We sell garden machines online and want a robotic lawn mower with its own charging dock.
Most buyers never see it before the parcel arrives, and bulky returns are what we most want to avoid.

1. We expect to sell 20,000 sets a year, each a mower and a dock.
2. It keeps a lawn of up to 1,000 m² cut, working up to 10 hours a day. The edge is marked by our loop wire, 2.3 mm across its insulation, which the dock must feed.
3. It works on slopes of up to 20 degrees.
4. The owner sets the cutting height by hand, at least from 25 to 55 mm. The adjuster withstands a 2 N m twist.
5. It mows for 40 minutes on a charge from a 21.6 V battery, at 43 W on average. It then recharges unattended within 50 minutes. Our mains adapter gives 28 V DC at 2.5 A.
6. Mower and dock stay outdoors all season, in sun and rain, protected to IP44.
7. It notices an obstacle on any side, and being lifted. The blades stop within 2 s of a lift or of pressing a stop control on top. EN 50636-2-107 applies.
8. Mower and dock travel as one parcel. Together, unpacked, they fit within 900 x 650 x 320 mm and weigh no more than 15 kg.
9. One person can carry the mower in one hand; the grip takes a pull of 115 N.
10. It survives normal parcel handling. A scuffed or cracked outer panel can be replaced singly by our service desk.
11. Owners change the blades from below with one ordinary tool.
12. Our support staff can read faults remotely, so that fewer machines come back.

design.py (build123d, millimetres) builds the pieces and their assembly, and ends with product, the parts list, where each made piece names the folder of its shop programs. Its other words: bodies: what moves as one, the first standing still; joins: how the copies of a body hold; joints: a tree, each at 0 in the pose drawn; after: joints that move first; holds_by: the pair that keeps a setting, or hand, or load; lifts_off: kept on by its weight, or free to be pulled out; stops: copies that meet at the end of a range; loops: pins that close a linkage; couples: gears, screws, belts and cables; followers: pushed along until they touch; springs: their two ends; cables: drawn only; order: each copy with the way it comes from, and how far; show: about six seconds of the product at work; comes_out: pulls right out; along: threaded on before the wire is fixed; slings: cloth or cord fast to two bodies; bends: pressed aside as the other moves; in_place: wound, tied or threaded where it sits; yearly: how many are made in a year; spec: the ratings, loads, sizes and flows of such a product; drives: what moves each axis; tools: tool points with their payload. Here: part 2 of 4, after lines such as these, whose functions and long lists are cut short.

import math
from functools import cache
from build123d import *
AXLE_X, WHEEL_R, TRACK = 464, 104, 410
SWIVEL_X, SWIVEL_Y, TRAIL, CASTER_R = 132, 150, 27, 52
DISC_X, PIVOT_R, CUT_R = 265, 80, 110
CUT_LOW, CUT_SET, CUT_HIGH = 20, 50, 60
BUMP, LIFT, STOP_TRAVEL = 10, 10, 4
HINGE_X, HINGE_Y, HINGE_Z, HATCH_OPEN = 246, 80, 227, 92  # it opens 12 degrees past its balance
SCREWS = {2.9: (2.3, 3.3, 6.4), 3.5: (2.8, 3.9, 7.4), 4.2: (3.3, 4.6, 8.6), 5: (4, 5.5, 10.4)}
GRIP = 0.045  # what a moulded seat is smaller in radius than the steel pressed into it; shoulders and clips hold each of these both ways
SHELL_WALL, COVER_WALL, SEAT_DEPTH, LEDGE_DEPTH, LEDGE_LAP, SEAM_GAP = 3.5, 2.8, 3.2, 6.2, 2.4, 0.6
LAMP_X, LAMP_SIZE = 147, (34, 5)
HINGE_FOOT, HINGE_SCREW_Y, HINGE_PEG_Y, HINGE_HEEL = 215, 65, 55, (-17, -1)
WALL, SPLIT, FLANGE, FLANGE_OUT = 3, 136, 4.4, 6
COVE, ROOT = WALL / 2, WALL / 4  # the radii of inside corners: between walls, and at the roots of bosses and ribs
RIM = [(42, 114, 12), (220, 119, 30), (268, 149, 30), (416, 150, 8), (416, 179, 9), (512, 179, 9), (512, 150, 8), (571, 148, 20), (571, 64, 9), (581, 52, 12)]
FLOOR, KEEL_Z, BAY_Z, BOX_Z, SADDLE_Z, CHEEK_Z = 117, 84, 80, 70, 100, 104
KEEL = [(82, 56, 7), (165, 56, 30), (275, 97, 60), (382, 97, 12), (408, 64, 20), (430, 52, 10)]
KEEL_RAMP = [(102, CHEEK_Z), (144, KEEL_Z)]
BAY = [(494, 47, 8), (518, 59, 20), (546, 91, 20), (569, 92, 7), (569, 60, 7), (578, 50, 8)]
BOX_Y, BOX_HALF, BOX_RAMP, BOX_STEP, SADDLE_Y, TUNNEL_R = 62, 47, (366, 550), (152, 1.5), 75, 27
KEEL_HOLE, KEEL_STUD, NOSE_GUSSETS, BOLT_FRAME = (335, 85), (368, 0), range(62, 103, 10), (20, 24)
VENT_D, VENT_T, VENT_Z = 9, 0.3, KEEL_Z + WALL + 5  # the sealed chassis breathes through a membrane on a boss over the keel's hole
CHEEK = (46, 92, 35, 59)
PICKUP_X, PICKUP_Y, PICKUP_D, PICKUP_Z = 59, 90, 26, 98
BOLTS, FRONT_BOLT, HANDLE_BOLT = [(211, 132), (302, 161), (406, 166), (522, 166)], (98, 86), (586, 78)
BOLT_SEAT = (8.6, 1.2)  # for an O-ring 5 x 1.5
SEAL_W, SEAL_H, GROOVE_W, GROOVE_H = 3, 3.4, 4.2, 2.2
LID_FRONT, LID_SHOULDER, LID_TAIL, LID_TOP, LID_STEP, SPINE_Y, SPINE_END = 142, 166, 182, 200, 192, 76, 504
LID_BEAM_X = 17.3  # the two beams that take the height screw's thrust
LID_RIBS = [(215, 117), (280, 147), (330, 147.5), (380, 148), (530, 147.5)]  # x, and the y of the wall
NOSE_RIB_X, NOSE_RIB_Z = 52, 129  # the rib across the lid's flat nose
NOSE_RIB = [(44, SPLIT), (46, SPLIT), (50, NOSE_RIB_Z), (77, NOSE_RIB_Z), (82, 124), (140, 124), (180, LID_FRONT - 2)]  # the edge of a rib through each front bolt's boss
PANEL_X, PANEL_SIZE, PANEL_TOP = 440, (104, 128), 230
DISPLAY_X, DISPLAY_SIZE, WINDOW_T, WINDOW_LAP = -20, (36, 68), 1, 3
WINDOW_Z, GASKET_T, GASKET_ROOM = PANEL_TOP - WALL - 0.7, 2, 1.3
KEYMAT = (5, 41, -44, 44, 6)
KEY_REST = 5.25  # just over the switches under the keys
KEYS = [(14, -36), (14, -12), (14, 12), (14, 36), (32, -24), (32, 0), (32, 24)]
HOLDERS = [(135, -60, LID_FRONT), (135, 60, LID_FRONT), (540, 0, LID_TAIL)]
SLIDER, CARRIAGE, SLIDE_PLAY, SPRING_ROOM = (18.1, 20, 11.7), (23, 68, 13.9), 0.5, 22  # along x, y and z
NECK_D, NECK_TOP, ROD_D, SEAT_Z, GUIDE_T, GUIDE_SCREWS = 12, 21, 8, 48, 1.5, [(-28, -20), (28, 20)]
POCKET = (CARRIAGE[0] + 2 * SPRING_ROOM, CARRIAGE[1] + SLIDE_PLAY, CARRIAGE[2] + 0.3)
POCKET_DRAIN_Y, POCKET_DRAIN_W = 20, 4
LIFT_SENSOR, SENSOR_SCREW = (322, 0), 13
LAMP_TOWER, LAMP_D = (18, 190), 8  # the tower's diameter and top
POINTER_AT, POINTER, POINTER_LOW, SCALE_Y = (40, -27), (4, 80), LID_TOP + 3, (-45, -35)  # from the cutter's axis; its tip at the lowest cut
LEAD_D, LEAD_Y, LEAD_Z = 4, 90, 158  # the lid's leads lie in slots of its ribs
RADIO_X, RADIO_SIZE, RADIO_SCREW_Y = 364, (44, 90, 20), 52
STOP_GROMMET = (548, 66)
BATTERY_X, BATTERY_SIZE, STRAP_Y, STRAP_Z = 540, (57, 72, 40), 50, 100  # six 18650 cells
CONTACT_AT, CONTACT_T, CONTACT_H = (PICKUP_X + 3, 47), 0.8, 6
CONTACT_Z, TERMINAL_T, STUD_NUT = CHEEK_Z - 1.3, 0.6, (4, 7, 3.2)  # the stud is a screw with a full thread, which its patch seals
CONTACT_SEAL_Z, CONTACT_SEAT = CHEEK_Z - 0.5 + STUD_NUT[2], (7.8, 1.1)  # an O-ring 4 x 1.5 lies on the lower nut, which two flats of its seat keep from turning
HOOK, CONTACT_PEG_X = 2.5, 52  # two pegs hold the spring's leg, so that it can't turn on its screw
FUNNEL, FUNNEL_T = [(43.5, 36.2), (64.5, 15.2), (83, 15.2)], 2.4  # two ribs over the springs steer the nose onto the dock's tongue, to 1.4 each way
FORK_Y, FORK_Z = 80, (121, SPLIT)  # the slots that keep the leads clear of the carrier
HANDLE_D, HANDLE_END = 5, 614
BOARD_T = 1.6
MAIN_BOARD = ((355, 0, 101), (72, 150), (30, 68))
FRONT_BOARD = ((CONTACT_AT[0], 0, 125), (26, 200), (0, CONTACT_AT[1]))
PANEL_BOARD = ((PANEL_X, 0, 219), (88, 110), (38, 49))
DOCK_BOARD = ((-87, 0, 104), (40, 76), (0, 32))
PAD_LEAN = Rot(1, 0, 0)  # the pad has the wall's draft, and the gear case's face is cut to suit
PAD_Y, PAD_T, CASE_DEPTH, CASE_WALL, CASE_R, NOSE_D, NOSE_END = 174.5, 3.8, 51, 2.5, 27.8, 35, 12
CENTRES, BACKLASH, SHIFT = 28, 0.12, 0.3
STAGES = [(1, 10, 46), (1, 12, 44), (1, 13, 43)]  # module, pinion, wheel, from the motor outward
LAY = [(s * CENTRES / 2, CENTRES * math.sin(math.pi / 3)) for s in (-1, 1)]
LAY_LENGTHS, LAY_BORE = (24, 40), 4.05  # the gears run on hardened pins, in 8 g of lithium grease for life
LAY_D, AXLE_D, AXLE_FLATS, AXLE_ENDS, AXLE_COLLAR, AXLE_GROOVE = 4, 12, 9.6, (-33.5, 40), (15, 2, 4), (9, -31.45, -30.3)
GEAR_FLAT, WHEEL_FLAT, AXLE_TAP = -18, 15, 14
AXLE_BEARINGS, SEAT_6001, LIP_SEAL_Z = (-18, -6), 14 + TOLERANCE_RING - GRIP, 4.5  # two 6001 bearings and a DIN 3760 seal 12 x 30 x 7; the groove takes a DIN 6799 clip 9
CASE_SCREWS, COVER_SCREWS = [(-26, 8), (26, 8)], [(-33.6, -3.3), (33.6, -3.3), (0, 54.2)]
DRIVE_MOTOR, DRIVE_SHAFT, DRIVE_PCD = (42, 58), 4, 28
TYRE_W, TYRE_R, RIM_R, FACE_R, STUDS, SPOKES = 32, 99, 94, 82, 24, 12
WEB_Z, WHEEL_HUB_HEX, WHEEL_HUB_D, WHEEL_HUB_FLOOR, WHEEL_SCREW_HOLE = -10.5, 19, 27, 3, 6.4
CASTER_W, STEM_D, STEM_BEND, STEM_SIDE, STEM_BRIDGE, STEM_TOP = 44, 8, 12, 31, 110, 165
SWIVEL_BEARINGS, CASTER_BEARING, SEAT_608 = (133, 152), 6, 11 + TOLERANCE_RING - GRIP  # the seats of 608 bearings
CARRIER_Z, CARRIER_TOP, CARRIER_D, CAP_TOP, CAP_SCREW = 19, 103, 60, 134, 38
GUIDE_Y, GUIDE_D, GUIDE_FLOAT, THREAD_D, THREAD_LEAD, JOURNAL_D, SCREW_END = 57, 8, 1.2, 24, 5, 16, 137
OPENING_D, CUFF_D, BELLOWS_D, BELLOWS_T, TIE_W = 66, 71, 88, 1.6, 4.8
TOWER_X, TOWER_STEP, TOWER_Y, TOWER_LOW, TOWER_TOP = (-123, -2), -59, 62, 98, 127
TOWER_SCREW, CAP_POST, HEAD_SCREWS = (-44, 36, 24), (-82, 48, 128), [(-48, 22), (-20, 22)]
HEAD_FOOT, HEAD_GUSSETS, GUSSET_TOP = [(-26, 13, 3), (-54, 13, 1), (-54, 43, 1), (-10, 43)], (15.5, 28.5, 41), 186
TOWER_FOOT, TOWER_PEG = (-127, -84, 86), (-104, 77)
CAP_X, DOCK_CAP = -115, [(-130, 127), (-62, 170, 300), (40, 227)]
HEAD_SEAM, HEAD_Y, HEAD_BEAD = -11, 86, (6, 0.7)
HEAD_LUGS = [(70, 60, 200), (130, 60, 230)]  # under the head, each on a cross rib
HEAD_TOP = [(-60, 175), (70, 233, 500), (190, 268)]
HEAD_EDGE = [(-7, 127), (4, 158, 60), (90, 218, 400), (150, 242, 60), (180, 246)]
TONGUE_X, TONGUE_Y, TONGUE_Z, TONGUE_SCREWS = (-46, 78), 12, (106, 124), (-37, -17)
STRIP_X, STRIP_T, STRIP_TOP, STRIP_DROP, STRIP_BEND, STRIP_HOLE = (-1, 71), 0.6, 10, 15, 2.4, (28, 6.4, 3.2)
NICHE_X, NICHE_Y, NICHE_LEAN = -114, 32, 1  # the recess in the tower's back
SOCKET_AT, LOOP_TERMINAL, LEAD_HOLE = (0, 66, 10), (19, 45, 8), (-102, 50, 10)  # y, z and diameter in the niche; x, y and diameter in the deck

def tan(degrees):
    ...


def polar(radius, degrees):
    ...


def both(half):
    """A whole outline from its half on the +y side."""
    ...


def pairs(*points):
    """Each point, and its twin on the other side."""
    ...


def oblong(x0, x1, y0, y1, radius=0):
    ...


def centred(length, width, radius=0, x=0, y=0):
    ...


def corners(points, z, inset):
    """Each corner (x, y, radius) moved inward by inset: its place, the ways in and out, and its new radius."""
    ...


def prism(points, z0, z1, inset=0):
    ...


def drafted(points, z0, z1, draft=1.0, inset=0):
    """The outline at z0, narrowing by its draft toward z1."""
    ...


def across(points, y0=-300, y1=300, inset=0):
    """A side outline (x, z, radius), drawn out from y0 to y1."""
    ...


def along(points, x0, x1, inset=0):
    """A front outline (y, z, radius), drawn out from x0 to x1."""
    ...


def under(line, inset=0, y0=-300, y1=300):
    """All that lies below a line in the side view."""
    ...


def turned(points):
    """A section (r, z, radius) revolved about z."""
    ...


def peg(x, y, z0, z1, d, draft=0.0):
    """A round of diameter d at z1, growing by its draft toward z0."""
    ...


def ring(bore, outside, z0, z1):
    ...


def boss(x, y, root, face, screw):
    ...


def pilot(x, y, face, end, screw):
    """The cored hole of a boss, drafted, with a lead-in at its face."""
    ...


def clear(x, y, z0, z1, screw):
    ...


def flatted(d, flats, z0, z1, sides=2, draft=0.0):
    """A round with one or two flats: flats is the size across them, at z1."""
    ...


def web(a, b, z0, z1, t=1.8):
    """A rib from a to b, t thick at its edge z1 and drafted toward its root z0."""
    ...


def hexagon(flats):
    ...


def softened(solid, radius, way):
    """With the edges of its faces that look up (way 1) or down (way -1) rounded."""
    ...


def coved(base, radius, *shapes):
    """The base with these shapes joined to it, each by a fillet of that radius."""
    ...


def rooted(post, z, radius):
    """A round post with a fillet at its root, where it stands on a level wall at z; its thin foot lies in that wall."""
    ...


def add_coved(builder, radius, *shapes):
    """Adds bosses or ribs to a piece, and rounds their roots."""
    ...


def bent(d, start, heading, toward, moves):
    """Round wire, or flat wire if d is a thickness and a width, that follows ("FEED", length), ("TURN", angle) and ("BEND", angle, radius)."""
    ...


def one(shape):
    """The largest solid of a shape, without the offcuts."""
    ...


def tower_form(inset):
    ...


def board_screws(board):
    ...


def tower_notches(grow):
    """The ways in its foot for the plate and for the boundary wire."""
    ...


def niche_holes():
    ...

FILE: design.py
def make_dock_tower():
    board_z, (x0, x1, half), (hx, hy), (sx, sy, _) = DOCK_BOARD[0][2], TOWER_FOOT, HEAD_SCREWS[0], TOWER_SCREW
    with BuildPart() as tower:
        add(tower_form(0))
        add([prism(oblong(x0, x1, side * (NICHE_Y + 1), side * half, 6), 2, 6) for side in (-1, 1)])
        add(tower_form(WALL), mode=Mode.SUBTRACT)
        # Bosses for board, tongue and head, with the ribs that take the head's pull, and the ways for the plate and the leads
        add([boss(x, y, TOWER_LOW - 1, board_z, 2.9) for x, y in board_screws(DOCK_BOARD)])
        add([boss(x, 0, TONGUE_Z[0] - 1, TONGUE_Z[0] - 14, 4.2) for x in TONGUE_SCREWS] + [boss(x, y, TOWER_TOP - 1, TOWER_TOP - 16, 4.2) for x, y in pairs(*HEAD_SCREWS)])
        add([web((hx, side * hy), (x, side * y), TOWER_TOP - 1, TOWER_TOP - 15, 2) for side in (-1, 1) for x, y in ((TOWER_STEP + 3.5, hy), (hx + 2, TONGUE_Y + 3), ((hx + sx) / 2, (hy + sy) / 2))])
        add([*tower_notches(0), *niche_holes(), *(peg(x, y, 90, 100, d) for x, y, d in pairs(LEAD_HOLE)), *(peg(x, y, 0, 7, 9) for x, y in pairs(TOWER_PEG)),
             *(pilot(x, y, board_z, TOWER_LOW - 4, 2.9) for x, y in board_screws(DOCK_BOARD)),
             *(pilot(x, 0, TONGUE_Z[0], TONGUE_Z[0] - 12, 4.2) for x in TONGUE_SCREWS), *(pilot(x, y, TOWER_TOP, TOWER_TOP - 14, 4.2) for x, y in pairs(*HEAD_SCREWS)),
             *(clear(x, y, z - 5, z + 5, 4.2) for x, y, z in pairs(TOWER_SCREW, CAP_POST))], mode=Mode.SUBTRACT)
    return one(tower.part)


def dock_cap_form(inset):
    body = drafted(oblong(CAP_X, HEAD_SEAM + 30, -TOWER_Y, TOWER_Y, 12), 80 - inset, 230, 1, inset) & under(DOCK_CAP, inset)
    return softened(one(body), 9 - inset, 1)


def make_dock_cap():
    with BuildPart() as cap:
        add(dock_cap_form(0))
        add(dock_cap_form(WALL), mode=Mode.SUBTRACT)
        split(bisect_by=Plane.YZ.offset(HEAD_SEAM - SEAM_GAP), keep=Keep.BOTTOM)
        add(under([(-130, TOWER_LOW), (TOWER_STEP, TOWER_LOW, 4), (TOWER_STEP + 2, TOWER_TOP, 4), (10, TOWER_TOP)], -SEAM_GAP), mode=Mode.SUBTRACT)
        add([one(boss(x, y, 175, z, 4.2) & dock_cap_form(WALL / 2)) for x, y, z in pairs(CAP_POST)])
        add([one(pilot(x, y, z, 175, 4.2) & dock_cap_form(WALL + 0.1)) for x, y, z in pairs(CAP_POST)], mode=Mode.SUBTRACT)
    return one(cap.part)


@cache
def dock_head_form(inset):
    plan = [(HEAD_SEAM - 30, TOWER_Y - 0.5), (8, TOWER_Y - 0.5, 25), (34, HEAD_Y, 30), (167, HEAD_Y, 40)]
    body = drafted(both(plan), 110 - inset, 280, 1, inset) & under(HEAD_TOP, inset)
    back = [(HEAD_SEAM + inset + (z - TOWER_TOP) * tan(0.8), z) for z in (0, 300)]
    return one(softened(one(body), 9 - inset, 1).cut(across([*back, (-90, 300), (-90, 0)])))


def head_rib(x, y, z):
    """A cross rib, with a lug that hangs from it near each end."""
    return web((x, -99), (x, 99), 280, z + 12, 1.4).fuse(*(web((x - 6, side * y), (x + 6, side * y), 280, z, 1.4) for side in (-1, 1)))


def make_dock_head():
    with BuildPart() as head:
        add(dock_head_form(0))
        add(dock_head_form(-HEAD_BEAD[1]) & under(HEAD_EDGE, -HEAD_BEAD[0]) & prism(oblong(HEAD_SEAM + 6, 200, -99, 99), 90, 280))
        add(dock_head_form(WALL), mode=Mode.SUBTRACT)
        add([under(HEAD_EDGE), prism(oblong(-40, 20, -99, 99), 90, TOWER_TOP)], mode=Mode.SUBTRACT)
        add(dock_head_form(WALL / 2) & Compound([head_rib(*lug) for lug in HEAD_LUGS]))
        # The forked foot and its gussets, which the cap hides
        heel = HEAD_FOOT[1][0] + 1
        add(prism(both(HEAD_FOOT), TOWER_TOP, TOWER_TOP + WALL))
        add([web((heel, y), (HEAD_SEAM + 2, y), TOWER_TOP + 1, GUSSET_TOP, 1.2) & under([(heel - 1, TOWER_TOP + 4), (HEAD_SEAM + 2.5, GUSSET_TOP)]) for _, y in pairs(*((0, y) for y in HEAD_GUSSETS))])
        add([clear(x, y, 120, 135, 4.2) for x, y in pairs(*HEAD_SCREWS)], mode=Mode.SUBTRACT)
    return one(head.part)


def strip_screws():
    return pairs(*(((STRIP_X[0] + STRIP_X[1]) / 2 + side * STRIP_HOLE[0], STRIP_HOLE[1]) for side in (-1, 1)))


def tongue_form(inset):
    plan = [(TONGUE_X[0], TONGUE_Y - 0.1, 3), (STRIP_X[1] + 1, TONGUE_Y - 0.1, 3), (TONGUE_X[1], TONGUE_Y - 6, 3)]
    return softened(drafted(both(plan), TONGUE_Z[0] - inset, TONGUE_Z[1] - inset, 0.7, inset), max(STRIP_BEND + 0.1 - inset, 0.3), 1).cut(*(peg(x, 0, 130, TONGUE_Z[0] + 2.4 - inset * 1.2, 9.6 + 2 * inset, 1) for x in TONGUE_SCREWS))


def make_dock_tongue():
    z0, z1 = TONGUE_Z
    with BuildPart() as tongue:
        add(tongue_form(0))
        add(tongue_form(2.2), mode=Mode.SUBTRACT)
        add([peg(x, y, z1 - 1, z1 - 11.4, 6.8, 0.7) for x, y in strip_screws()])
        add([*(pilot(x, y, z1, z1 - 9.6, 2.9) for x, y in strip_screws()), *(clear(x, 0, z0 - 1, z1, 4.2) for x in TONGUE_SCREWS)], mode=Mode.SUBTRACT)
    return one(tongue.part)


def angle_section(a, b, t, radius):
    """An L of sheet with its inside corner at the origin: one leg runs a along -x, the other b along -y."""
    return [(-a, 0), (0, 0, radius), (0, -b), (t, -b), (t, t, radius + t), (-a, t)]


def make_dock_strip():
    half = (STRIP_X[1] - STRIP_X[0]) / 2
    with BuildPart() as strip:
        add(along(angle_section(STRIP_TOP, STRIP_DROP, STRIP_T, STRIP_BEND), -half, half))
        with Locations([(side * STRIP_HOLE[0], STRIP_HOLE[1] - TONGUE_Y) for side in (-1, 1)]):
            Cylinder(STRIP_HOLE[2] / 2, 4, mode=Mode.SUBTRACT)
    return strip.part


BRACKET_T = 2.5
BRACKET_Y, BRACKET_W, BRACKET_RISE = HINGE_Y - 2.5 - BRACKET_T, 12, HINGE_Z - HINGE_FOOT - BRACKET_T
BRACKET_FOOT, BRACKET_EAR = BRACKET_Y - HINGE_PEG_Y + 5, BRACKET_RISE + 5
BRACKET_HOLES = [(HINGE_SCREW_Y - BRACKET_Y, SCREWS[3.5][1]), (HINGE_PEG_Y - BRACKET_Y, 3.3), (BRACKET_RISE, 4.1)]


def make_hinge_bracket():
    """Its inside corner is the origin; the foot lies along -y and the ear stands up."""
    *foot, (rise, pin) = BRACKET_HOLES
    with BuildPart() as bracket:
        add(along([(y, -z, *r) for y, z, *r in angle_section(BRACKET_FOOT, BRACKET_EAR, BRACKET_T, BRACKET_T)], -BRACKET_W / 2, BRACKET_W / 2))
        add([*(peg(0, y, -3, 1, d) for y, d in foot), Pos(0, 0, rise) * Rot(90, 0, 0) * peg(0, 0, -3, 3, pin)], mode=Mode.SUBTRACT)
    return bracket.part


# ---- Chassis
def above(line, inset=0, y0=-300, y1=300):
    return across([*line, (line[-1][0] + 1, 150), (line[0][0] - 1, 150)], y0, y1, inset)


def tub(points, z, inset, draft=4, radius=4.5):
    """A drafted bulge from above the floor down to z, with its lower edge rounded."""
    return softened(drafted(points, FLOOR + 8, z + inset, draft, inset), radius - inset, -1)


def keel_tub(inset):
    return tub(both(KEEL), KEEL_Z, inset, 5)


def ramped_floor(z, inset):
    """The floor, with the ramps that lead down to z ahead of the axle and behind it."""
    def ramp(top, foot):
        return [(top + (foot - top) * (FLOOR + 4 - level) / (FLOOR + 4 - KEEL_Z), level, 6) for level in (FLOOR, z)]

    return above([(0, FLOOR), *ramp(BOX_RAMP[0], AXLE_X - 40), *ramp(BOX_RAMP[1], AXLE_X + 40)[::-1], (620, FLOOR)], inset, -240, 240)


def rim_form(z, inset):
    """All that the rim's wall encloses, from the split to z."""
    return drafted(both(RIM), SPLIT + math.copysign(inset, SPLIT - z), z, 1, inset - inset * tan(1))


def inside_rim(form, z, inset):
    """A form cut to the rim; the room's edge along the rim's wall is rounded."""
    rim = rim_form(z, inset)
    cut = one(form & rim)
    return cut.fillet(COVE, new_edges(form, rim, combined=cut)) if inset == WALL else cut


@cache
def lower_form(inset):
    """The tub, so far under its surface: a floor with the keel, the battery's bay, the drive boxes and their tunnel, the cheeks and the pickups' cups, all blended into it."""
    (x0, x1, y0, y1), cove, mirrored = CHEEK, COVE + inset, lambda half: (half, half.mirror(Plane.XZ))
    ramp = under([(60, CHEEK_Z), (*KEEL_RAMP[0], 6), (KEEL_RAMP[1][0] + 21, KEEL_RAMP[1][1] - 10)], -inset)
    keel = one(keel_tub(inset).cut(ramp))
    tunnel = across([(AXLE_X - TUNNEL_R - 1, FLOOR + 8), (AXLE_X - TUNNEL_R, WHEEL_R - TUNNEL_R, TUNNEL_R - 0.5), (AXLE_X + TUNNEL_R, WHEEL_R - TUNNEL_R, TUNNEL_R - 0.5), (AXLE_X + TUNNEL_R + 1, FLOOR + 8)], -80, 80, inset)
    box = tub(oblong(AXLE_X - BOX_HALF - 1, AXLE_X + BOX_HALF + 1, BOX_Y, BOX_STEP[0], 11), BOX_Z - BOX_STEP[1], inset, 3)
    box_end = tub(oblong(AXLE_X - BOX_HALF, AXLE_X + BOX_HALF, BOX_Y + 30, 220, 12), BOX_Z, inset, 3)
    pickup = tub(oblong(PICKUP_X - 15, PICKUP_X + 18, PICKUP_Y - 25, PICKUP_Y + 20, 6), FLOOR - 6, inset, 2, 3.5)
    cup = peg(PICKUP_X, PICKUP_Y, FLOOR + 8, PICKUP_Z + inset, PICKUP_D - 2 * inset, 1.5)
    cheek = drafted(oblong(x0, x1, y0, y1, 6), FLOOR + 8, CHEEK_Z - 0.5 + inset, 2, inset)
    if inset == WALL:
        keel = keel.fillet(COVE, new_edges(keel_tub(inset), ramp, combined=keel))
        cup, cheek = softened(cup, COVE, -1), softened(cheek, COVE, -1)
    middle, sides = ramped_floor(SADDLE_Z, inset), ramped_floor(KEEL_Z, inset)
    cheeks = coved(middle, cove, *mirrored(cheek))
    for bulges in ([tunnel], [keel, tub(both(BAY), BAY_Z, inset)], mirrored(box)):
        middle = coved(middle, cove, *bulges)
    for bulge in (pickup, cup):
        middle = middle.fuse(*mirrored(bulge)) if inset else coved(middle, cove, *mirrored(bulge))
    side = one(coved(sides, cove, box).fuse(coved(sides, cove, box_end)) & drafted(oblong(340, 590, SADDLE_Y, 230), FLOOR + 8, 60, 3, inset))
    return inside_rim(one(middle.fuse(cheeks, *mirrored(side))), 60, inset)


def lug_outline(x, y):
    """A bolt's lug: a rounded triangle that grows out of the wall."""
    way = 0 if x > 560 else math.copysign(90, y)
    return [((p := Vector(u, v).rotate(Axis.Z, way)).X + x, p.Y + y, r) for u, v, r in [(-14.5, -17, 0), (7, -6, 5), (7, 6, 5), (-14.5, 17, 0)]]


def caster_arm(side):
    return [(SWIVEL_X - 13, side * 114), (SWIVEL_X - 13, side * (SWIVEL_Y + 4)), (SWIVEL_X + 8, side * (SWIVEL_Y + 10)), (196, side * 117)]


def rim_band(z0, z1, middle, width):
    """A band that follows the rim, so far outside the wall."""
    return prism(both(RIM), z0, z1, -middle - width / 2).cut(prism(both(RIM), z0 - 1, z1 + 1, width / 2 - middle))


def flange_root(half, z):
    """The edges where the face of the flange at z meets the wall."""
    return half.faces().filter_by(lambda face: face.inner_wires() and abs(face.center().Z - z) < 1e-3)[0].inner_wires()[0].edges()


def axle_pins(side):
    """The holes in an end wall: for the drive unit's nose, and for its screws with their seats."""
    holes = [(0, 0, -1, NOSE_D + 0.3), *((x, y, z, d) for x, y in CASE_SCREWS for z, d in ((-1, SCREWS[4.2][1]), (PAD_T, 9)))]
    return [on_axle(side) * peg(x, y, z, 12, d) for x, y, z, d in holes]


def on_axle(side):
    return Plane((AXLE_X, side * PAD_Y, WHEEL_R), x_dir=(-side, 0, 0), z_dir=(0, side, 0)).location


def funnel_rib(side):
    """Its mouth is tied to the cheek."""
    line = [(x, side * y) for x, y in [(CHEEK[0] + 3, CHEEK[2] + 6.7), *FUNNEL]]
    back = [(line[-1][0], side * 80), (line[0][0], side * 80)]
    inner, outer = ([(spot.X, spot.Y) for spot, *_ in corners(line + back, 0, depth)][:len(line)] for depth in (-FUNNEL_T / 2, FUNNEL_T / 2))
    rib, floor = drafted(inner + outer[::-1], CHEEK_Z - 0.5, FLOOR + 1, -0.6), oblong(CHEEK[0] - 3, 90, -50, 50)
    return rib.fuse(coved(prism(floor, FLOOR, FLOOR + 2, -15), ROOT, rib) & prism(floor, CHEEK_Z, FLOOR + 2))


def underside_ribs():
    """Two ribs between the contacts, gussets under the nose's flange, and a frame round each front bolt."""
    nose, (length, width) = RIM[0][0], BOLT_FRAME
    ribs = [web((nose + 2, y), (KEEL[0][0] + 1, y), FLOOR + 1, FLOOR - 2, 1.6) for y in (-3, 3)]
    slope = across([(nose + 1.5, FLOOR), (nose + 1.5, SPLIT), (nose - FLANGE_OUT, SPLIT), (nose - FLANGE_OUT + 1, SPLIT - FLANGE)])
    gussets = [web((nose - 9, side * y), (nose + 3, side * y), SPLIT - 1, FLOOR, 1.6) & slope for y in NOSE_GUSSETS for side in (-1, 1)]
    frames = [centred(length, width, 2, x + 2, y) for x, y in pairs(FRONT_BOLT)]
    return ribs + gussets + [drafted(frame, FLOOR - 4, FLOOR + 1, -1).cut(drafted(frame, FLOOR - 4.1, FLOOR + 2, 1, 1.6)) for frame in frames]

@cache
def make_lower_chassis():
    keel, board_z, lugs = KEEL_Z + WALL, MAIN_BOARD[0][2], pairs(*BOLTS, HANDLE_BOLT)
    length, width, _ = BATTERY_SIZE
    inside = keel_tub(WALL / 2).fuse(prism(both(RIM), FLOOR + WALL / 2, SPLIT + 1))
    flange = [prism(outline, SPLIT - FLANGE, SPLIT) for outline in [*(lug_outline(x, y) for x, y in lugs), caster_arm(-1), caster_arm(1)]]
    ribs = [web(a[:2], b[:2], SPLIT - 1, SPLIT - 13, 1.6) for x, y in pairs(*BOLTS[:2]) for o in [lug_outline(x, y * (1 - 1 / abs(y)))] for a, b in ((o[0], o[1]), (o[3], o[2]))]
    ribs += [web((SWIVEL_X + 12, side * (SWIVEL_Y + 4)), (194, side * 116), SPLIT - 1, FLOOR + 4, 2) for side in (-1, 1)]
    ribs += [web((SWIVEL_X + dx, side * 114), (SWIVEL_X + dx, side * (SWIVEL_Y - gap)), SPLIT - 1, FLOOR + 4, 2) for side in (-1, 1) for dx, gap in ((3, 13), (-11.5, 7))]
    ribs += [web((PICKUP_X + dx, y - reach), (PICKUP_X + dx, y + reach), FLOOR + 1, z, t) for y in (-PICKUP_Y, PICKUP_Y) for dx, reach, z, t in ((0, 21, FLOOR - 13, 2.2), (27, 23, FLOOR - 7, 1.8))]
    studs = [peg(x, y, CHEEK_Z, CONTACT_Z - CONTACT_H + 1, 3, 0.6) for x, y in pairs(*((CONTACT_PEG_X, CONTACT_AT[1] + HOOK + side * 2.1) for side in (-1, 1)))]
    studs += [peg(x, y, SPLIT - FLANGE, SWIVEL_BEARINGS[1] + 7, 28, 0.7) for x, y in pairs((SWIVEL_X, SWIVEL_Y))] + [peg(*KEEL_STUD, KEEL_Z + 1, KEEL_Z - 3, 10, 2)]
    # Pads of the drive units, the bellows' spigot, sockets of the guide rods with their webs and cable forks, posts of the boards, the battery's nest
    foot = BOX_Z + WALL - WHEEL_R
    pad = one(prism([(-37, -32), (37, -32), (35.5, 29), (-35.5, 29)], -3, 2) & along([(-33, 3), (30, 3), (30, 0), (foot, 0, COVE), (foot - 0.4, -2.5), (-33, -2.5)], -40, 40))
    posts = [on_axle(side) * PAD_LEAN * pad for side in (-1, 1)]
    posts += [rooted(peg(DISC_X, 0, keel - 1, keel + 8, CUFF_D), keel, ROOT), peg(*KEEL_HOLE, keel - 1, VENT_Z, VENT_D, 1),
              *(rooted(peg(x, y, keel - 1, CUT_LOW + CARRIER_TOP, GUIDE_D + 5, 0.7), keel, COVE) for x, y in pairs((DISC_X, GUIDE_Y)))]
    posts += [boss(x, y, keel - 1, board_z, 2.9) for x, y in board_screws(MAIN_BOARD)] + [peg(x, y, CHEEK_Z + 1, FRONT_BOARD[0][2], 10.4, 0.7) for x, y in pairs(CONTACT_AT)]
    posts += [boss(x, y, BAY_Z + 2, STRAP_Z, 4.2) for x, y in pairs((BATTERY_X, STRAP_Y))] + [peg(x, y, FLOOR + 1, FLOOR + 5, 12, 1) for x, y in pairs(FRONT_BOLT)]
    tines = [(FORK_Y + dy, FORK_Z[level]) for dy, level in ((-8, 0), (-7.8, 1), (-2.5, 1), (-2.3, 0), (2.3, 0), (2.5, 1), (7.8, 1), (8, 0), (22, 0))]
    forked = one(web((DISC_X, GUIDE_Y + 5), (DISC_X, FORK_Y + 22), keel - 1, FORK_Z[1], 1.8) & along([(GUIDE_Y, 0), (GUIDE_Y, FORK_Z[0]), *tines, (FORK_Y + 22, 0)], 0, 600) & inside)
    webs = [web((BATTERY_X + side * (length / 2 + 1.5), -24), (BATTERY_X + side * (length / 2 + 1.5), 24), BAY_Z + 2, BAY_Z + 14) for side in (-1, 1)]
    webs += [web((BATTERY_X + end * 12, side * (width / 2 + 1.3)), (BATTERY_X + end * 24, side * (width / 2 + 1.3)), BAY_Z + 2, BAY_Z + 14) for side in (-1, 1) for end in (-1, 1)]
    with BuildPart() as chassis:
        add([lower_form(0), rim_band(SPLIT - FLANGE, SPLIT, FLANGE_OUT / 2 - 0.5, FLANGE_OUT + 1)])
        fillet(flange_root(chassis.part, SPLIT - FLANGE), COVE)
        add(flange)
        add([*ribs, *underside_ribs(), funnel_rib(-1), funnel_rib(1), *studs])
        add(lower_form(WALL), mode=Mode.SUBTRACT)
        add(posts + webs)
        add_coved(chassis, ROOT, forked, forked.mirror(Plane.XZ))
        add([rim_band(SPLIT - GROOVE_H, SPLIT + 1, 1.5, GROOVE_W), peg(DISC_X, 0, KEEL_Z - 1, keel + 9, OPENING_D), *axle_pins(-1), *axle_pins(1),
             peg(*KEEL_HOLE, KEEL_Z - 1, VENT_Z + 1, 4.4, 1), peg(*KEEL_STUD, KEEL_Z - 4, KEEL_Z, 6, 2),
             *(Pos(x, y) * turned([(0, 125), (SEAT_608, 125), (SEAT_608, SWIVEL_BEARINGS[0] + 7), (9.5, SWIVEL_BEARINGS[0] + 7), (9.6, SWIVEL_BEARINGS[1]),
                                   (SEAT_608, SWIVEL_BEARINGS[1]), (SEAT_608, SWIVEL_BEARINGS[1] + 6.5), (12, SWIVEL_BEARINGS[1] + 7), (12, 170), (0, 170)])
               for x, y in pairs((SWIVEL_X, SWIVEL_Y))),
             *(clear(x, y, FLOOR - 1, SPLIT + 1, 5) for x, y in lugs + pairs(FRONT_BOLT)), *(peg(x, y, FLOOR - 1, FLOOR + BOLT_SEAT[1], BOLT_SEAT[0]) for x, y in pairs(FRONT_BOLT)),
             *(hole for x, y in pairs(CONTACT_AT) for hole in (peg(x, y, 100, 130, 4.3), peg(x, y, 130, CONTACT_SEAL_Z + 4, 6.4, 0.65),
                                                               Pos(x, y) * flatted(CONTACT_SEAT[0], STUD_NUT[1] + 0.2, 100, CONTACT_SEAL_Z + CONTACT_SEAT[1]),
                                                               Pos(x, y) * prism(hexagon(STUD_NUT[1] + 0.2), 100, CONTACT_SEAL_Z + 0.2))),
             *(Pos(x, y) * turned([(0, keel), (3, keel), (3.1, 97), (GUIDE_D / 2 - GRIP, 97), (GUIDE_D / 2 - GRIP, 122.5), (GUIDE_D / 2 + 1.5, 124), (0, 124)]) for x, y in pairs((DISC_X, GUIDE_Y))),
             *(pilot(x, y, board_z, keel, 2.9) for x, y in board_screws(MAIN_BOARD)), *(pilot(x, y, STRAP_Z, BAY_Z + WALL, 4.2) for x, y in pairs((BATTERY_X, STRAP_Y)))], mode=Mode.SUBTRACT)
    return one(chassis.part)


@cache
def upper_form(inset):
    def hump(points, z0, z1, draft):
        return softened(drafted(points, z0, z1 - inset, draft, inset), 5 - inset, 1)

    form = under([(0, LID_FRONT), (LID_STEP, LID_FRONT, 5), (LID_STEP + 9, LID_SHOULDER, 5), (620, LID_SHOULDER)], inset)
    tower = peg(LAMP_X, 0, LID_FRONT - 4, LAMP_TOWER[1] - inset, LAMP_TOWER[0] - 1.8 * inset, 1.5)
    for bulge in (hump(oblong(LID_STEP + 12, SPINE_END, -SPINE_Y, SPINE_Y, 14), 155, LID_TOP, 6), hump(oblong(480, 579, -46, 46, 12), 155, LID_TAIL, 2), hump(centred(*PANEL_SIZE, 10, PANEL_X), 190, PANEL_TOP, 2), tower):
        form = coved(form, COVE + inset, bulge)
    return inside_rim(form, 240, inset)


def sensor_places():
    """The bump sensor under the first holder, and the lift sensor: x, y and the ceiling over each."""
    return [(*HOLDERS[0][:2], LID_FRONT - WALL), (*LIFT_SENSOR, LID_TOP - WALL)]


def holder_pocket(x, y, z):
    """A cross: the carriage's room, whose ends are its stops, and a channel for each spring. A slot in each end, down to the floor, lets the rain out."""
    length, width, height = POCKET
    stop, channel = CARRIAGE[0] / 2 + BUMP, CENTRING_SPRING[1] / 2 + 0.3
    room = both([(-length / 2, channel), (-stop, channel), (-stop, width / 2), (stop, width / 2), (stop, channel), (length / 2, channel)])
    walls = drafted(room, z + height, z - 1, -0.7, -2).fuse(*(shape for u, v in GUIDE_SCREWS for shape in (boss(u, v, z - 1, z + height, 3.5), web((math.copysign(stop + 1, u), v), (u, v), z - 1, z + height, 4))))
    drains = [drafted(centred(8, POCKET_DRAIN_W, 0, side * stop, -side * POCKET_DRAIN_Y), z - 0.5, z + 20, -1) for side in (-1, 1)]
    return Pos(x, y) * one(walls.cut(drafted(room, z - 2, z + 20, -0.55, (SPRING_Z + 2) * tan(0.55)), *drains, *(pilot(u, v, z + height, z, 3.5) for u, v in GUIDE_SCREWS)))


def height_scale():
    """A fin beside the pointer, with a tick for each 5 mm of cutting height and a long one for each 10."""
    x, (y0, y1), t = DISC_X + POINTER_AT[0], SCALE_Y, 1.8
    top = POINTER_LOW + CUT_HIGH - CUT_LOW + 1.5
    fin = web((x, y0), (x, y1), LID_TOP - 1, top, t).fuse(web((x - 7, y0 + 2), (x, y0 + 2), LID_TOP - 1, top - 12, 1.6))
    levels = [(POINTER_LOW + cut - CUT_LOW, 4 if cut % 10 else 8) for cut in range(CUT_LOW, CUT_HIGH + 1, 5)]
    return fin.cut(*(prism(oblong(x + t / 2 + (top - z) * tan(0.6) - 0.2, x + 3, y1 - length, y1 + 1), z - 0.4, z + 0.4) for z, length in levels))


def rod_socket(x, y, float_):
    """The lid's socket for a guide rod, with its lead-in; one of the two is oblong."""
    ceiling = LID_TOP - WALL
    outline = centred(GUIDE_D + 0.1, GUIDE_D + 0.1 + float_, GUIDE_D / 2, x, y)
    return prism(outline, ceiling - 6.2, ceiling + 0.02).fuse(drafted(outline, ceiling - 6.2, ceiling - 8, -44))


def nose_ribs():
    """They hold the lid's nose down on the seal, ahead of the front bolts."""
    root, (start, _), (end, _), y = LID_FRONT - 1, NOSE_RIB[0], NOSE_RIB[-1], FRONT_BOLT[1]
    profile = across([*NOSE_RIB, (end, root), (start, root)])
    sides = [one(web((start - 1, side * y), (end + 1, side * y), root + 1, FLOOR + 6) & profile) for side in (-1, 1)]
    return [*sides, web((NOSE_RIB_X, -y), (NOSE_RIB_X, y), root, NOSE_RIB_Z)]


@cache
def make_upper_chassis():
    """The shell hides all of it"""
    ceiling, lugs, board_top = LID_TOP - WALL, pairs(*BOLTS, HANDLE_BOLT), PANEL_BOARD[0][2] + BOARD_T
    small = [(x, y + side * SENSOR_SCREW, z, z - 7) for x, y, z in sensor_places() for side in (-1, 1)]
    small += [(x, y, PANEL_TOP - WALL, board_top) for x, y in board_screws(PANEL_BOARD)] + [(x, y, ceiling, ceiling - 7) for x, y in pairs((RADIO_X, RADIO_SCREW_Y))]
    with BuildPart() as lid:
        add([upper_form(0), rim_band(SPLIT, SPLIT + WALL, FLANGE_OUT / 2 - 0.5, FLANGE_OUT + 1)])
        fillet(flange_root(lid.part, SPLIT + WALL), COVE)
        add([prism(lug_outline(x, y), SPLIT, SPLIT + WALL) for x, y in lugs])
        add(upper_form(WALL), mode=Mode.SUBTRACT)
        add([boss(x, y, SPLIT + 1, SPLIT + 19, 5) for x, y in lugs] + [boss(x, y, LID_FRONT - 1, FLOOR + 5, 5) for x, y in pairs(FRONT_BOLT)])
        add([web((x, side * SPINE_Y), (x, side * y), LID_SHOULDER - 1, LID_SHOULDER - 12, 1.6) for x, y in LID_RIBS for side in (-1, 1)] + nose_ribs())
        add([drafted(centred(6, LEAD_D, 0, x, y), LEAD_Z + LEAD_D / 2, LID_SHOULDER - 13, -0.6) for x, y in pairs(*((x, LEAD_Y) for x, _ in LID_RIBS[:4]))], mode=Mode.SUBTRACT)
        add([one(web((x, -SPINE_Y - 2), (x, SPINE_Y + 2), LID_TOP - 1, ceiling - 20) & upper_form(WALL / 2)) for x in (DISC_X - LID_BEAM_X, DISC_X + LID_BEAM_X)])
        add(Pos(PANEL_X, 0) * prism(oblong(*KEYMAT), PANEL_TOP - WALL - 2.8, PANEL_TOP - 1, -1.5).cut(prism(oblong(*KEYMAT), 220, 240, -0.05)))
        add(prism(centred(*DISPLAY_SIZE, 2, PANEL_X + DISPLAY_X), WINDOW_Z - 0.6, PANEL_TOP - 1, -1.7))
        add([holder_pocket(*holder) for holder in HOLDERS] + [height_scale()] + [boss(x, y, root + 1, face, 2.9) for x, y, root, face in small]
            + [peg(DISC_X, 0, LID_TOP - 1, LID_TOP + 7, JOURNAL_D + 8, 1), *(peg(x, y, ceiling + 1, ceiling - 7, GUIDE_D + 5.4, 1) for x, y in pairs((DISC_X, GUIDE_Y)))])
        add([*(pilot(x, y, SPLIT, SPLIT + 16.5, 5) for x, y in lugs), *(pilot(x, y, FLOOR + 5, LID_FRONT - 2.4, 5) for x, y in pairs(FRONT_BOLT)),
             *(pilot(x, y, face, root + 1, 2.9) for x, y, root, face in small), peg(*STOP_GROMMET, 160, 170, 11),
             peg(DISC_X + POINTER_AT[0], POINTER_AT[1], ceiling - 1, LID_TOP + 1, 11), peg(LAMP_X, 0, LAMP_TOWER[1] - 4, LAMP_TOWER[1] + 1, LAMP_D),
             Pos(DISC_X, 0) * turned([(0, 190), (JOURNAL_D / 2 + 0.15, 190), (JOURNAL_D / 2 + 0.15, LID_TOP + 4.2), (JOURNAL_D / 2 + 1.65, LID_TOP + 4.2), (JOURNAL_D / 2 + 1.65, 210), (0, 210)]),
             rod_socket(DISC_X, -GUIDE_Y, 0), rod_socket(DISC_X, GUIDE_Y, GUIDE_FLOAT),
             prism(centred(*DISPLAY_SIZE, 4, PANEL_X + DISPLAY_X), 220, 240, WINDOW_LAP),
             prism(centred(*DISPLAY_SIZE, 2, PANEL_X + DISPLAY_X), 220, WINDOW_Z + WINDOW_T + GASKET_ROOM, -0.2),
             *(peg(PANEL_X + x, y, 220, 240, 10) for x, y in KEYS)], mode=Mode.SUBTRACT)
    return one(lid.part)


DISPLAY_WINDOW = centred(*DISPLAY_SIZE, 2)


def make_display_window():
    with BuildPart() as window:
        add(prism(DISPLAY_WINDOW, 0, WINDOW_T))
    return window.part


GASKET_OPENING = centred(*(side - 2 * WINDOW_LAP for side in DISPLAY_SIZE), 1)


def make_window_gasket():
    with BuildPart() as gasket:
        add(prism(DISPLAY_WINDOW, 0, GASKET_T))
        add(prism(GASKET_OPENING, -1, 3), mode=Mode.SUBTRACT)
    return gasket.part


def make_keymat():
    """It stands on the panel board, its keys pass through the lid, and its bead seals against the lid"""
    top, outline = PANEL_TOP - WALL - PANEL_BOARD[0][2] - BOARD_T, oblong(*KEYMAT)
    with BuildPart() as mat:
        add(drafted(outline, 0, top))
        add(drafted(outline, -1, top - 0.9, 1, 1.6), mode=Mode.SUBTRACT)
        add(drafted(outline, top, top + 0.8, 12, 0.25).cut(drafted(outline, top + 0.9, top, 12, 1.35)))
        add([softened(peg(x, y, top - 0.5, top + 4.6, 9, 2), 1, 1) for x, y in KEYS] + [peg(x, y, top - 0.5, KEY_REST, 4) for x, y in KEYS])
    return mat.part


# ---- Holders of the floating shell. Each is a cross slide: a carriage runs along x in the lid's pocket, and the slider with its rod along y in the carriage.
# Springs centre both, and flat faces stop both. z runs up from a pocket's floor
SPRING_Z, PEG_LENGTH = 5.6, 3


def spring_pegs(half, turn):
    return [Pos(0, 0, SPRING_Z) * Rot(0, 0, turn) * Rot(0, 90, 0) * peg(0, 0, side * (half - 1), side * (half + PEG_LENGTH), 3.4, 3) for side in (-1, 1)]


def make_slider():
    width, length, height = SLIDER
    outline, r = centred(width, length, 2.5), ROD_D / 2 - GRIP
    with BuildPart() as slider:
        add(prism(outline, 0, height))
        add(drafted(outline, -1, height - 2, 1, 1.6), mode=Mode.SUBTRACT)
        add([peg(0, 0, height - 0.7, NECK_TOP, NECK_D - 0.2, 0.65), peg(0, 0, height - 0.7, 4.5, NECK_D - 0.2, 0.65), *spring_pegs(length / 2, 90)])
        add(turned([(0, 4), (r + 1.1, 4), (r, 5.1), (r, NECK_TOP - 0.6), (r + 1.1, NECK_TOP + 0.5), (0, NECK_TOP + 0.5)]), mode=Mode.SUBTRACT)
    return one(slider.part)


def carriage_room(grow=0.0):
    return drafted(centred(SLIDER[0] + SLIDE_PLAY - 0.1, SLIDER[1] + 2 * SPRING_ROOM, 0.5), SLIDER[2] + 0.2 + grow, -1, -0.6, -grow)


def make_carriage():
    """Open below. Four ribs stop the slider, and four more keep the springs' ends."""
    (length, width, height), stop = CARRIAGE, SLIDER[1] / 2 + BUMP
    ribs = [(CENTRING_SPRING[1] / 2 + 0.4, length / 2 - 1, y, y + t) for y, t in ((stop, 2), (stop + 7, 1.4))]
    with BuildPart() as carriage:
        add([drafted(centred(length, width, 1.5), SPRING_Z, z, 0.6) for z in (0, height)])
        add([carriage_room(), prism(centred(NECK_D + 1.2, NECK_D + 2 * BUMP + 2, 5), 0, height + 1)], mode=Mode.SUBTRACT)
        add([drafted(oblong(i * x0, i * x1, j * y0, j * y1), height - 1, 0.5, 0.6) for x0, x1, y0, y1 in ribs for i in (-1, 1) for j in (-1, 1)])
        add(spring_pegs(length / 2, 0))
    return one(carriage.part)


ROD_GROOVE = (7, SEAT_Z + 1.6, SEAT_Z + 2.55)  # for a DIN 6799 clip 7


def rod_section(groove):
    """A holder's rod: the magnet's hollow in its foot, and the clip's groove at its top."""
    r, top, (d, z0, z1) = ROD_D / 2, SEAT_Z + 4.5, ROD_GROOVE
    notch = [(r, z0), (d / 2, z0), (d / 2, z1), (r, z1)] if groove else []
    return [(0, 2.6), (3.05, 2.6), (3.05, 0.5), (5.2, 0.5), (5.5, 0.8), (5.5, 4.2), (5.2, 4.5), (r, 4.5), *notch, (r, top - 0.5), (r - 0.5, top), (0, top)]


def make_holder_rod():
    with BuildPart() as rod:
        add(turned(rod_section(True)))
    return rod.part


GUIDE_PLATE, GUIDE_SLOT = centred(POCKET[0] + 4, POCKET[1] + 4, 4), centred(NECK_D + 2 * BUMP + 2, NECK_D + 2 * BUMP + 2, 5)


def make_holder_guide():
    with BuildPart() as guide:
        add(prism(GUIDE_PLATE, 0, GUIDE_T))
        add([prism(GUIDE_SLOT, -1, 3), *(clear(x, y, -1, 3, 3.5) for x, y in GUIDE_SCREWS)], mode=Mode.SUBTRACT)
    return guide.part


# Coil springs: wire, outside, active coils, free length, fitted length
CENTRING_SPRING = (0.9, 10, 8, 33, SPRING_ROOM)
HOLD_DOWN_SPRING = (0.9, 15, 8, 32, SEAT_Z - NECK_TOP - WALL)  # 2 to 4.6 N: the front of the chassis hangs on two with 17 N, so a lifted nose opens them fully
BUTTON_SPRING = (1, 14, 5, 33, 26)


def make_spring(wire, outside, coils, free, fitted):
    with BuildPart() as spring:
        add(ring(outside - 2 * wire, outside, 0, fitted))
    return spring.part


STRAP_T, STRAP_W, STRAP_FOOT, PAD_FOAM = 1, 20, 7, 3
STRAP_HALF, STRAP_RISE = BATTERY_SIZE[1] / 2 + 1, BAY_Z + WALL + BATTERY_SIZE[2] + PAD_FOAM - 1 - STRAP_Z


def make_battery_strap():
    half, top, end, t = STRAP_HALF, STRAP_RISE, STRAP_Y + STRAP_FOOT, STRAP_T
    section = [(-end, 0), (-half, 0, 2 * t), (-half, top, t), (half, top, t), (half, 0, 2 * t), (end, 0),
               (end, t), (half + t, t, t), (half + t, top + t, 2 * t), (-half - t, top + t, 2 * t), (-half - t, t, t), (-end, t)]
    with BuildPart() as strap:
        add(along(section, -STRAP_W / 2, STRAP_W / 2))
        add([clear(0, side * STRAP_Y, -1, 3, 4.2) for side in (-1, 1)], mode=Mode.SUBTRACT)
    return strap.part


BATTERY_PAD = centred(STRAP_W, BATTERY_SIZE[1] - 8, 2)


def make_battery_pad():
    with BuildPart() as pad:
        add(prism(BATTERY_PAD, 0, PAD_FOAM))
    return pad.part


# ---- Bent wire: diameter, start, heading, first side, moves
# The contact's hairpin is followed by a knee toward the tongue, which is made 10 degrees further than it sits: 5 mm of preload and 3 N at the crown.
HAIRPIN, KNEE, CROWN_R, CONTACT_FREE = (160, 5), (25, 6), 8, 10
KNEE_IN, KNEE_OUT = math.radians(180 - HAIRPIN[0]), math.radians(180 - HAIRPIN[0] + KNEE[0])
CONTACT_DROP = HAIRPIN[1] * (1 + math.cos(KNEE_IN)) + 3 * math.sin(KNEE_IN) + KNEE[1] * (math.cos(KNEE_IN) - math.cos(KNEE_OUT)) + CROWN_R * (1 - math.cos(KNEE_OUT))
CONTACT_RUN = (CONTACT_AT[1] + HOOK - CONTACT_DROP - TONGUE_Y - STRIP_T - CONTACT_T / 2) / math.sin(KNEE_OUT)
CONTACT_PATH = ((CONTACT_T, CONTACT_H), (-5, -HOOK, 0), (1, 0, 0), (0, 1, 0),
                [("FEED", 5), ("BEND", 180, HOOK), ("FEED", 28), ("BEND", *HAIRPIN), ("FEED", 3), ("TURN", 180), ("BEND", *KNEE), ("FEED", CONTACT_RUN), ("TURN", 180), ("BEND", 65, CROWN_R), ("FEED", 6)])
HANDLE_HOOK, HANDLE_BEND = 5.5, 16
HANDLE_LEG = HANDLE_END - HANDLE_BOLT[0] - HANDLE_BEND
HANDLE_PATH = (HANDLE_D, (8, HANDLE_BOLT[1] - HANDLE_HOOK, 0), (-1, 0, 0), (0, 1, 0),
               [("FEED", 8), ("BEND", 180, HANDLE_HOOK), ("FEED", HANDLE_LEG), ("BEND", 90, HANDLE_BEND), ("FEED", 2 * (HANDLE_BOLT[1] + HANDLE_HOOK - HANDLE_BEND)),
                ("BEND", 90, HANDLE_BEND), ("FEED", HANDLE_LEG), ("BEND", 180, HANDLE_HOOK), ("FEED", 8)])
STEM_TURN = math.degrees(math.atan2(TRAIL, STEM_SIDE))
STEM_PATH = (STEM_D, (0, 0, STEM_TOP), (0, 0, -1), (TRAIL, -STEM_SIDE, 0),
             [("FEED", STEM_TOP - STEM_BRIDGE - STEM_BEND), ("BEND", 90, STEM_BEND), ("FEED", math.hypot(TRAIL, STEM_SIDE) - 2 * STEM_BEND), ("TURN", 180), ("BEND", 90, STEM_BEND),
              ("FEED", STEM_BRIDGE - CASTER_R - 2 * STEM_BEND), ("TURN", STEM_TURN), ("BEND", 90, STEM_BEND), ("FEED", STEM_SIDE - STEM_BEND + 17)])
STEM_PIN_Z, STEM_PIN_D = SWIVEL_BEARINGS[0] - 1.25, 2.5


def make_contact_spring():
    with BuildPart() as contact:
        add(bent(*CONTACT_PATH))
    return contact.part


def make_handle():
    with BuildPart() as handle:
        add(bent(*HANDLE_PATH))
    return handle.part


def stem_pin_place():
    """Across the way of travel, where a knock bends the stem least."""
    return Pos(0, 0, STEM_PIN_Z) * Rot(90, 0, 0)


def make_caster_stem():
    with BuildPart() as stem:
        add(bent(*STEM_PATH))
        add(stem_pin_place() * peg(0, 0, -6, 6, STEM_PIN_D), mode=Mode.SUBTRACT)
    return stem.part


def caster_section(tongue):
    """One half of a caster wheel; the halves meet at z = 0 in a stepped weld."""
    r, w, seat = CASTER_R, CASTER_W / 2, CASTER_BEARING
    step = [(r - 2.8, -2), (r - 1.5, -2), (r - 1.5, 0)] if tongue else [(r - 2.8, 2.2), (r - 1.45, 2.2), (r - 1.45, 0)]
    return [*step, (r, 0), (r - 1.6, w - 1.5, 13), (19, w, 1), (18.6, seat + 7, 1), (12, seat + 7), (SEAT_608, seat + 6.5), (SEAT_608, seat), (9.7, seat), (9.5, 0), (13.4, 0), (13.8, seat + 4.5, 0.6),
            (21, seat + 4.5, 2), (21.4, w - 2.6, 0.6), (r - 4.1, w - 3.9, 10.5)]


def make_caster_half(tongue):
    with BuildPart() as half:
        add(turned(caster_section(tongue)))
    return half.part


CAP_FLOOR, CAP_FACE = CASTER_BEARING + 7, CASTER_W / 2 - 1.4


def make_hub_cap():
    """Its soft rim, with a ring round it, is pressed into the recess of a caster wheel."""
    z0, z1, r = CAP_FLOOR + 1, CAP_FACE, STEM_D / 2 + 0.7
    with BuildPart() as cap:
        add(turned([(18.4, z0), (18.6, z0 + 1), (19.15, z0 + 2.6), (19.22, z1 - 1.6), (18.96, z1 - 0.6), (18.4, z1), (11, z1), (10.4, z1 - 0.5), (r, z1 - 0.5), (r, z1 - 1.9), (10.8, z1 - 1.9), (11.4, z1 - 1.5), (16.9, z1 - 1.5), (17, z0)]))
    return cap.part


# ---- Drive wheel: z runs outward from the tread's middle
AXLE_TIP = PAD_Y + AXLE_ENDS[1] - TRACK / 2
HUB_Z = PAD_Y + WHEEL_FLAT + 0.5 - TRACK / 2, AXLE_TIP + WHEEL_HUB_FLOOR
HUB_WAIST = (WEB_Z + HUB_Z[1]) / 2  # the wheel's socket grips here, and widens toward both ends


def wheel_hub_bore(z0):
    return flatted(AXLE_D + 0.08, AXLE_FLATS + 0.08, z0, AXLE_TIP)


def make_wheel_hub():
    """The screw clamps its floor to the axle's end, metal on metal; the wheel sits on its hexagon, between flange and washer"""
    z0, z1 = HUB_Z
    with BuildPart() as hub:
        add([peg(0, 0, z0, WEB_Z - 1.5, WHEEL_HUB_D), prism(hexagon(WHEEL_HUB_HEX), z0, z1)])
        add([wheel_hub_bore(z0 - 1), peg(0, 0, z0, z1 + 1, WHEEL_SCREW_HOLE)], mode=Mode.SUBTRACT)
    return hub.part


@cache
def make_wheel():
    w, z0, z1, r = TYRE_W / 2, WEB_Z, HUB_Z[1], WHEEL_HUB_D / 2
    section = [(0, z0 - 1.5), (FACE_R - 0.6, z0 - 1.5, 3), (FACE_R - 0.1, w - 6, 1), (RIM_R - 3.1, w - 6, 1), (RIM_R - 2.6, -w), (RIM_R + 0.4, -w), (RIM_R, w - 3), (FACE_R, w - 3),
               (FACE_R - 0.1, w), (FACE_R - 2.8, w), (FACE_R - 3.5, z0 + 1.5, 1), (r, z0 + 1.5, 1), (r - 0.3, z1), (0, z1)]
    socket = hexagon(WHEEL_HUB_HEX - 0.12)
    with BuildPart() as wheel:
        add(turned(section))
        add([web(polar(r - 1, a), polar(FACE_R - 2, a), z0, z1 - 4.5, 1.8) for a in range(15, 375, 360 // SPOKES)])
        add([web(polar(FACE_R - 1, a), polar(RIM_R - 2, a), w - 5, -w + 6, 1.6) for a in range(0, 360, 360 // SPOKES)])
        add([*(drafted(socket, HUB_WAIST, end, -0.55) for end in (z0 - 2, z1 + 1)), drafted(socket, z0 - 0.7, z0 - 2, -45)], mode=Mode.SUBTRACT)
    return one(wheel.part)


def wheel_parting():
    """A body whose surface runs inside the wheel's walls."""
    w = TYRE_W / 2
    return turned([(0, -w - 1), (RIM_R - 1, -w - 1), (RIM_R - 1.5, w - 4.5), (FACE_R - 1.5, w - 4.5), (FACE_R - 2, WEB_Z), (0, WEB_Z)])


def tyre_studs():
    """Three staggered rows: each stud's angle, and where it begins and ends across the tread."""
    rows = [(-TYRE_W / 2 + 0.5, -6), (-4.5, 4.5), (6, TYRE_W / 2 - 0.5)]
    return [(360 * (k + (row - 1) / 3) / STUDS - 90, *rows[row]) for k in range(STUDS) for row in range(3)]


@cache
def make_tyre():
    w = TYRE_W / 2
    with BuildPart() as tyre:
        add(turned([(RIM_R + 0.4, -w), (TYRE_R, -w), (TYRE_R, w), (FACE_R - 0.1, w), (FACE_R, w - 3), (RIM_R, w - 3)]))
        add([Rot(0, 0, a) * prism([(TYRE_R - 1, -3.8), (WHEEL_R, -1.6), (WHEEL_R, 1.6), (TYRE_R - 1, 3.8)], z0, z1) for a, z0, z1 in tyre_studs()])
    return one(tyre.part)


# ---- Drive unit
def gear_outline(module, teeth, shift):
    """Involute teeth of 20 degrees, the first along x."""
    pitch, angle = module * teeth / 2, math.radians(20)
    base, tip, root = pitch * math.cos(angle), pitch + module * (1 + shift), pitch - module * (1.25 - shift)

    def flank(radius, k, way):
        a = math.acos(base / max(radius, base))
        half = (math.pi / 2 + 2 * shift * math.tan(angle) - BACKLASH / 2 / module) / teeth + math.tan(angle) - angle - math.tan(a) + a
        return Vector(*polar(radius, 360 * k / teeth + way * math.degrees(half)))

    foot, edges = max(base, root), []
    for k in range(teeth):
        for way in (-1, 1):
            edges.append(Edge.make_three_point_arc(*(flank(r, k, way) for r in (foot, 0.55 * foot + 0.45 * tip, tip))))
            if root < base:
                edges.append(Edge.make_line(flank(root, k, way), flank(foot, k, way)))
        edges += [Edge.make_line(flank(tip, k, -1), flank(tip, k, 1)), Edge.make_line(flank(root, k, 1), flank(root, k + 1, -1))]
    return Face(Wire(edges))


def teeth(stage, pinion, z0, z1):
    module, small, large = STAGES[stage]
    return Pos(0, 0, z0) * Solid.extrude(gear_outline(module, small if pinion else large, SHIFT if pinion else -SHIFT), (0, 0, z1 - z0))


def gear_turns():
    """How far motor pinion, first gear and second gear are turned to mesh with the output gear."""
    turns, centres = [0], [(0, 0), LAY[1], LAY[0], (0, 0)]
    for (_, small, large), a, b in zip(STAGES[::-1], centres, centres[1:]):
        line = math.degrees(math.atan2(b[1] - a[1], b[0] - a[0]))
        turns.append((line + 180 + 180 / small + (line - turns[-1]) * large / small) % (360 / small))
    return turns[:0:-1]


PINION_Z, FIRST_Z, SECOND_Z, OUTPUT_Z = (-49, -41.8), (-47.3, -42, -34), (-41.2, -34.5, -19.5), (-30, -20, GEAR_FLAT)


def pinion_bore(z0, z1):
    return flatted(DRIVE_SHAFT + 0.04, DRIVE_SHAFT - 0.46, z0, z1, 1)


def make_motor_pinion():
    with BuildPart() as gear:
        add(teeth(0, True, *PINION_Z))
        add(pinion_bore(-60, -30), mode=Mode.SUBTRACT)
    return gear.part


def make_first_gear():
    z0, z1, z2 = FIRST_Z
    with BuildPart() as gear:
        add([teeth(0, False, z0, z1), teeth(1, True, z1, z2)])
        add([turned([(4.6, z0 - 1), (19.2, z0 - 1), (19, z0 + 2.6), (4.8, z0 + 2.6)]), peg(0, 0, -60, 0, LAY_D + 0.2)], mode=Mode.SUBTRACT)
    return gear.part


PINION_STUB = 10.06  # knurled, and pressed into the second gear's bore of 10


def make_second_gear():
    z0, z1, _ = SECOND_Z
    with BuildPart() as gear:
        add(teeth(1, False, z0, z1))
        add(peg(0, 0, -60, 0, round(PINION_STUB)), mode=Mode.SUBTRACT)
    return gear.part


def make_second_pinion():
    (z0, z1, z2), r = SECOND_Z, PINION_STUB / 2
    with BuildPart() as pinion:
        add([turned([(0, z0), (r - 0.4, z0), (r, z0 + 0.4), (r, z1), (0, z1)]), teeth(2, True, z1, z2)])
        add(peg(0, 0, -60, 0, LAY_BORE), mode=Mode.SUBTRACT)
    return pinion.part

def output_bore(z0, z1):
    """It slides on the axle's flats after the quench, and its corners are round, so that they start no crack."""
    bore = one(flatted(AXLE_D + 0.12, AXLE_FLATS + 0.12, z0, z1))
    return bore.fillet(0.5, bore.edges().filter_by(Axis.Z).filter_by(lambda edge: abs(edge.center().Y) > 1))


def make_output_gear():
    z0, z1, z2 = OUTPUT_Z
    with BuildPart() as gear:
        add([teeth(2, False, z0, z1), peg(0, 0, z1, z2, 16.6)])
        add(output_bore(-40, 0), mode=Mode.SUBTRACT)
    return gear.part


def case_outline():
    """The three shafts' triangle, widened to hold the gears."""
    return [(x * (1 + 2 * CASE_R * math.sqrt(3) / CENTRES), (y - CENTRES / math.sqrt(3)) * (1 + 2 * CASE_R * math.sqrt(3) / CENTRES) + CENTRES / math.sqrt(3), CASE_R) for x, y in [(0, 0), LAY[1], LAY[0]]]


def case_form(inset):
    return drafted(case_outline(), -inset, -CASE_DEPTH - inset, -0.6, inset)


def make_gear_case():
    (inner, outer), end, faces, cove = AXLE_BEARINGS, -CASE_DEPTH, (FIRST_Z[2] + 0.3, SECOND_Z[2] + 0.3), CASE_WALL / 2
    bore = [(0, inner - 1), (16, inner - 1), (SEAT_6001, inner + 0.5), (SEAT_6001, inner + 8), (12, inner + 8), (12.1, outer), (SEAT_6001, outer), (SEAT_6001, outer + 6), (SEAT_6001 + 0.1, LIP_SEAL_Z),
            (14.96, LIP_SEAL_Z), (15.04, NOSE_END - 0.5), (16.5, NOSE_END + 1), (0, NOSE_END + 1)]
    pins = [Pos(*at) * turned([(0, z - 1), (LAY_D / 2 + 0.5, z - 1), (LAY_D / 2 + 0.5, z), (LAY_D / 2 - GRIP / 3, z + 0.5), (LAY_D / 2 - GRIP / 3, end + length), (1.4, end + length), (1.15, -CASE_WALL), (0, -CASE_WALL)])
            for at, z, length in zip(LAY, faces, LAY_LENGTHS)]
    with BuildPart() as case:
        add(softened(one(drafted(case_outline(), 1.5, end, -0.6, 1.5 * tan(0.6)).cut(PAD_LEAN * prism(centred(150, 150), 0, 5))), cove + CASE_WALL, 1))
        add([boss(x, y, end, end + 14, 2.9) for x, y in COVER_SCREWS])
        add(softened(case_form(CASE_WALL), cove, 1), mode=Mode.SUBTRACT)
        add(turned([(0, inner), (17, inner), (17.3, -4, cove), (21.5, -4), (24, -2), (24, -1), (0, -1)]))
        add(PAD_LEAN * turned([(0, 1), (0, -1.5), (20.6, -1.5, 0.4), (20.6, 1)]), mode=Mode.SUBTRACT)  # the gland of an O-ring 37 x 2, round the nose
        add_coved(case, 0.7, turned([(0, -2.5), (NOSE_D / 2, -2.5), (NOSE_D / 2 - 0.15, NOSE_END - 1), (NOSE_D / 2 - 0.8, NOSE_END), (0, NOSE_END)]))
        add([rooted(peg(x, y, -1, z, 7, 0.7), -CASE_WALL, cove) for (x, y), z in zip(LAY, faces)] + [rooted(boss(x, y, -1, -15, 4.2), -CASE_WALL, ROOT) for x, y in CASE_SCREWS])
        add_coved(case, ROOT, *(web((x + side * 1.5, y + 2.6), (x + side * 13.2, y + 22.8), -1, z + 2, 1.4) for (x, y), z, side in zip(LAY, faces, (-1, 1))))
        add_coved(case, ROOT, *(web((x + side * 2.6, y - 1.5), (x + side * 22.8, y - 13.2), -1, z + 2, 1.4) for (x, y), z, side in zip(LAY, faces, (-1, 1))))
        add(web(*LAY, -1, faces[1] + 2, 1.4))
        add([turned(bore), *pins, *(hole for x, y in CASE_SCREWS for hole in (pilot(x, y, 0, -13.4, 4.2), PAD_LEAN * peg(x, y, -BOLT_SEAT[1], 1, BOLT_SEAT[0]))),
             *(pilot(x, y, end, end + 12, 2.9) for x, y in COVER_SCREWS)], mode=Mode.SUBTRACT)
    return one(case.part)


def motor_screws(pcd):
    return [polar(pcd / 2, a) for a in (45, 225, 135, 315)]
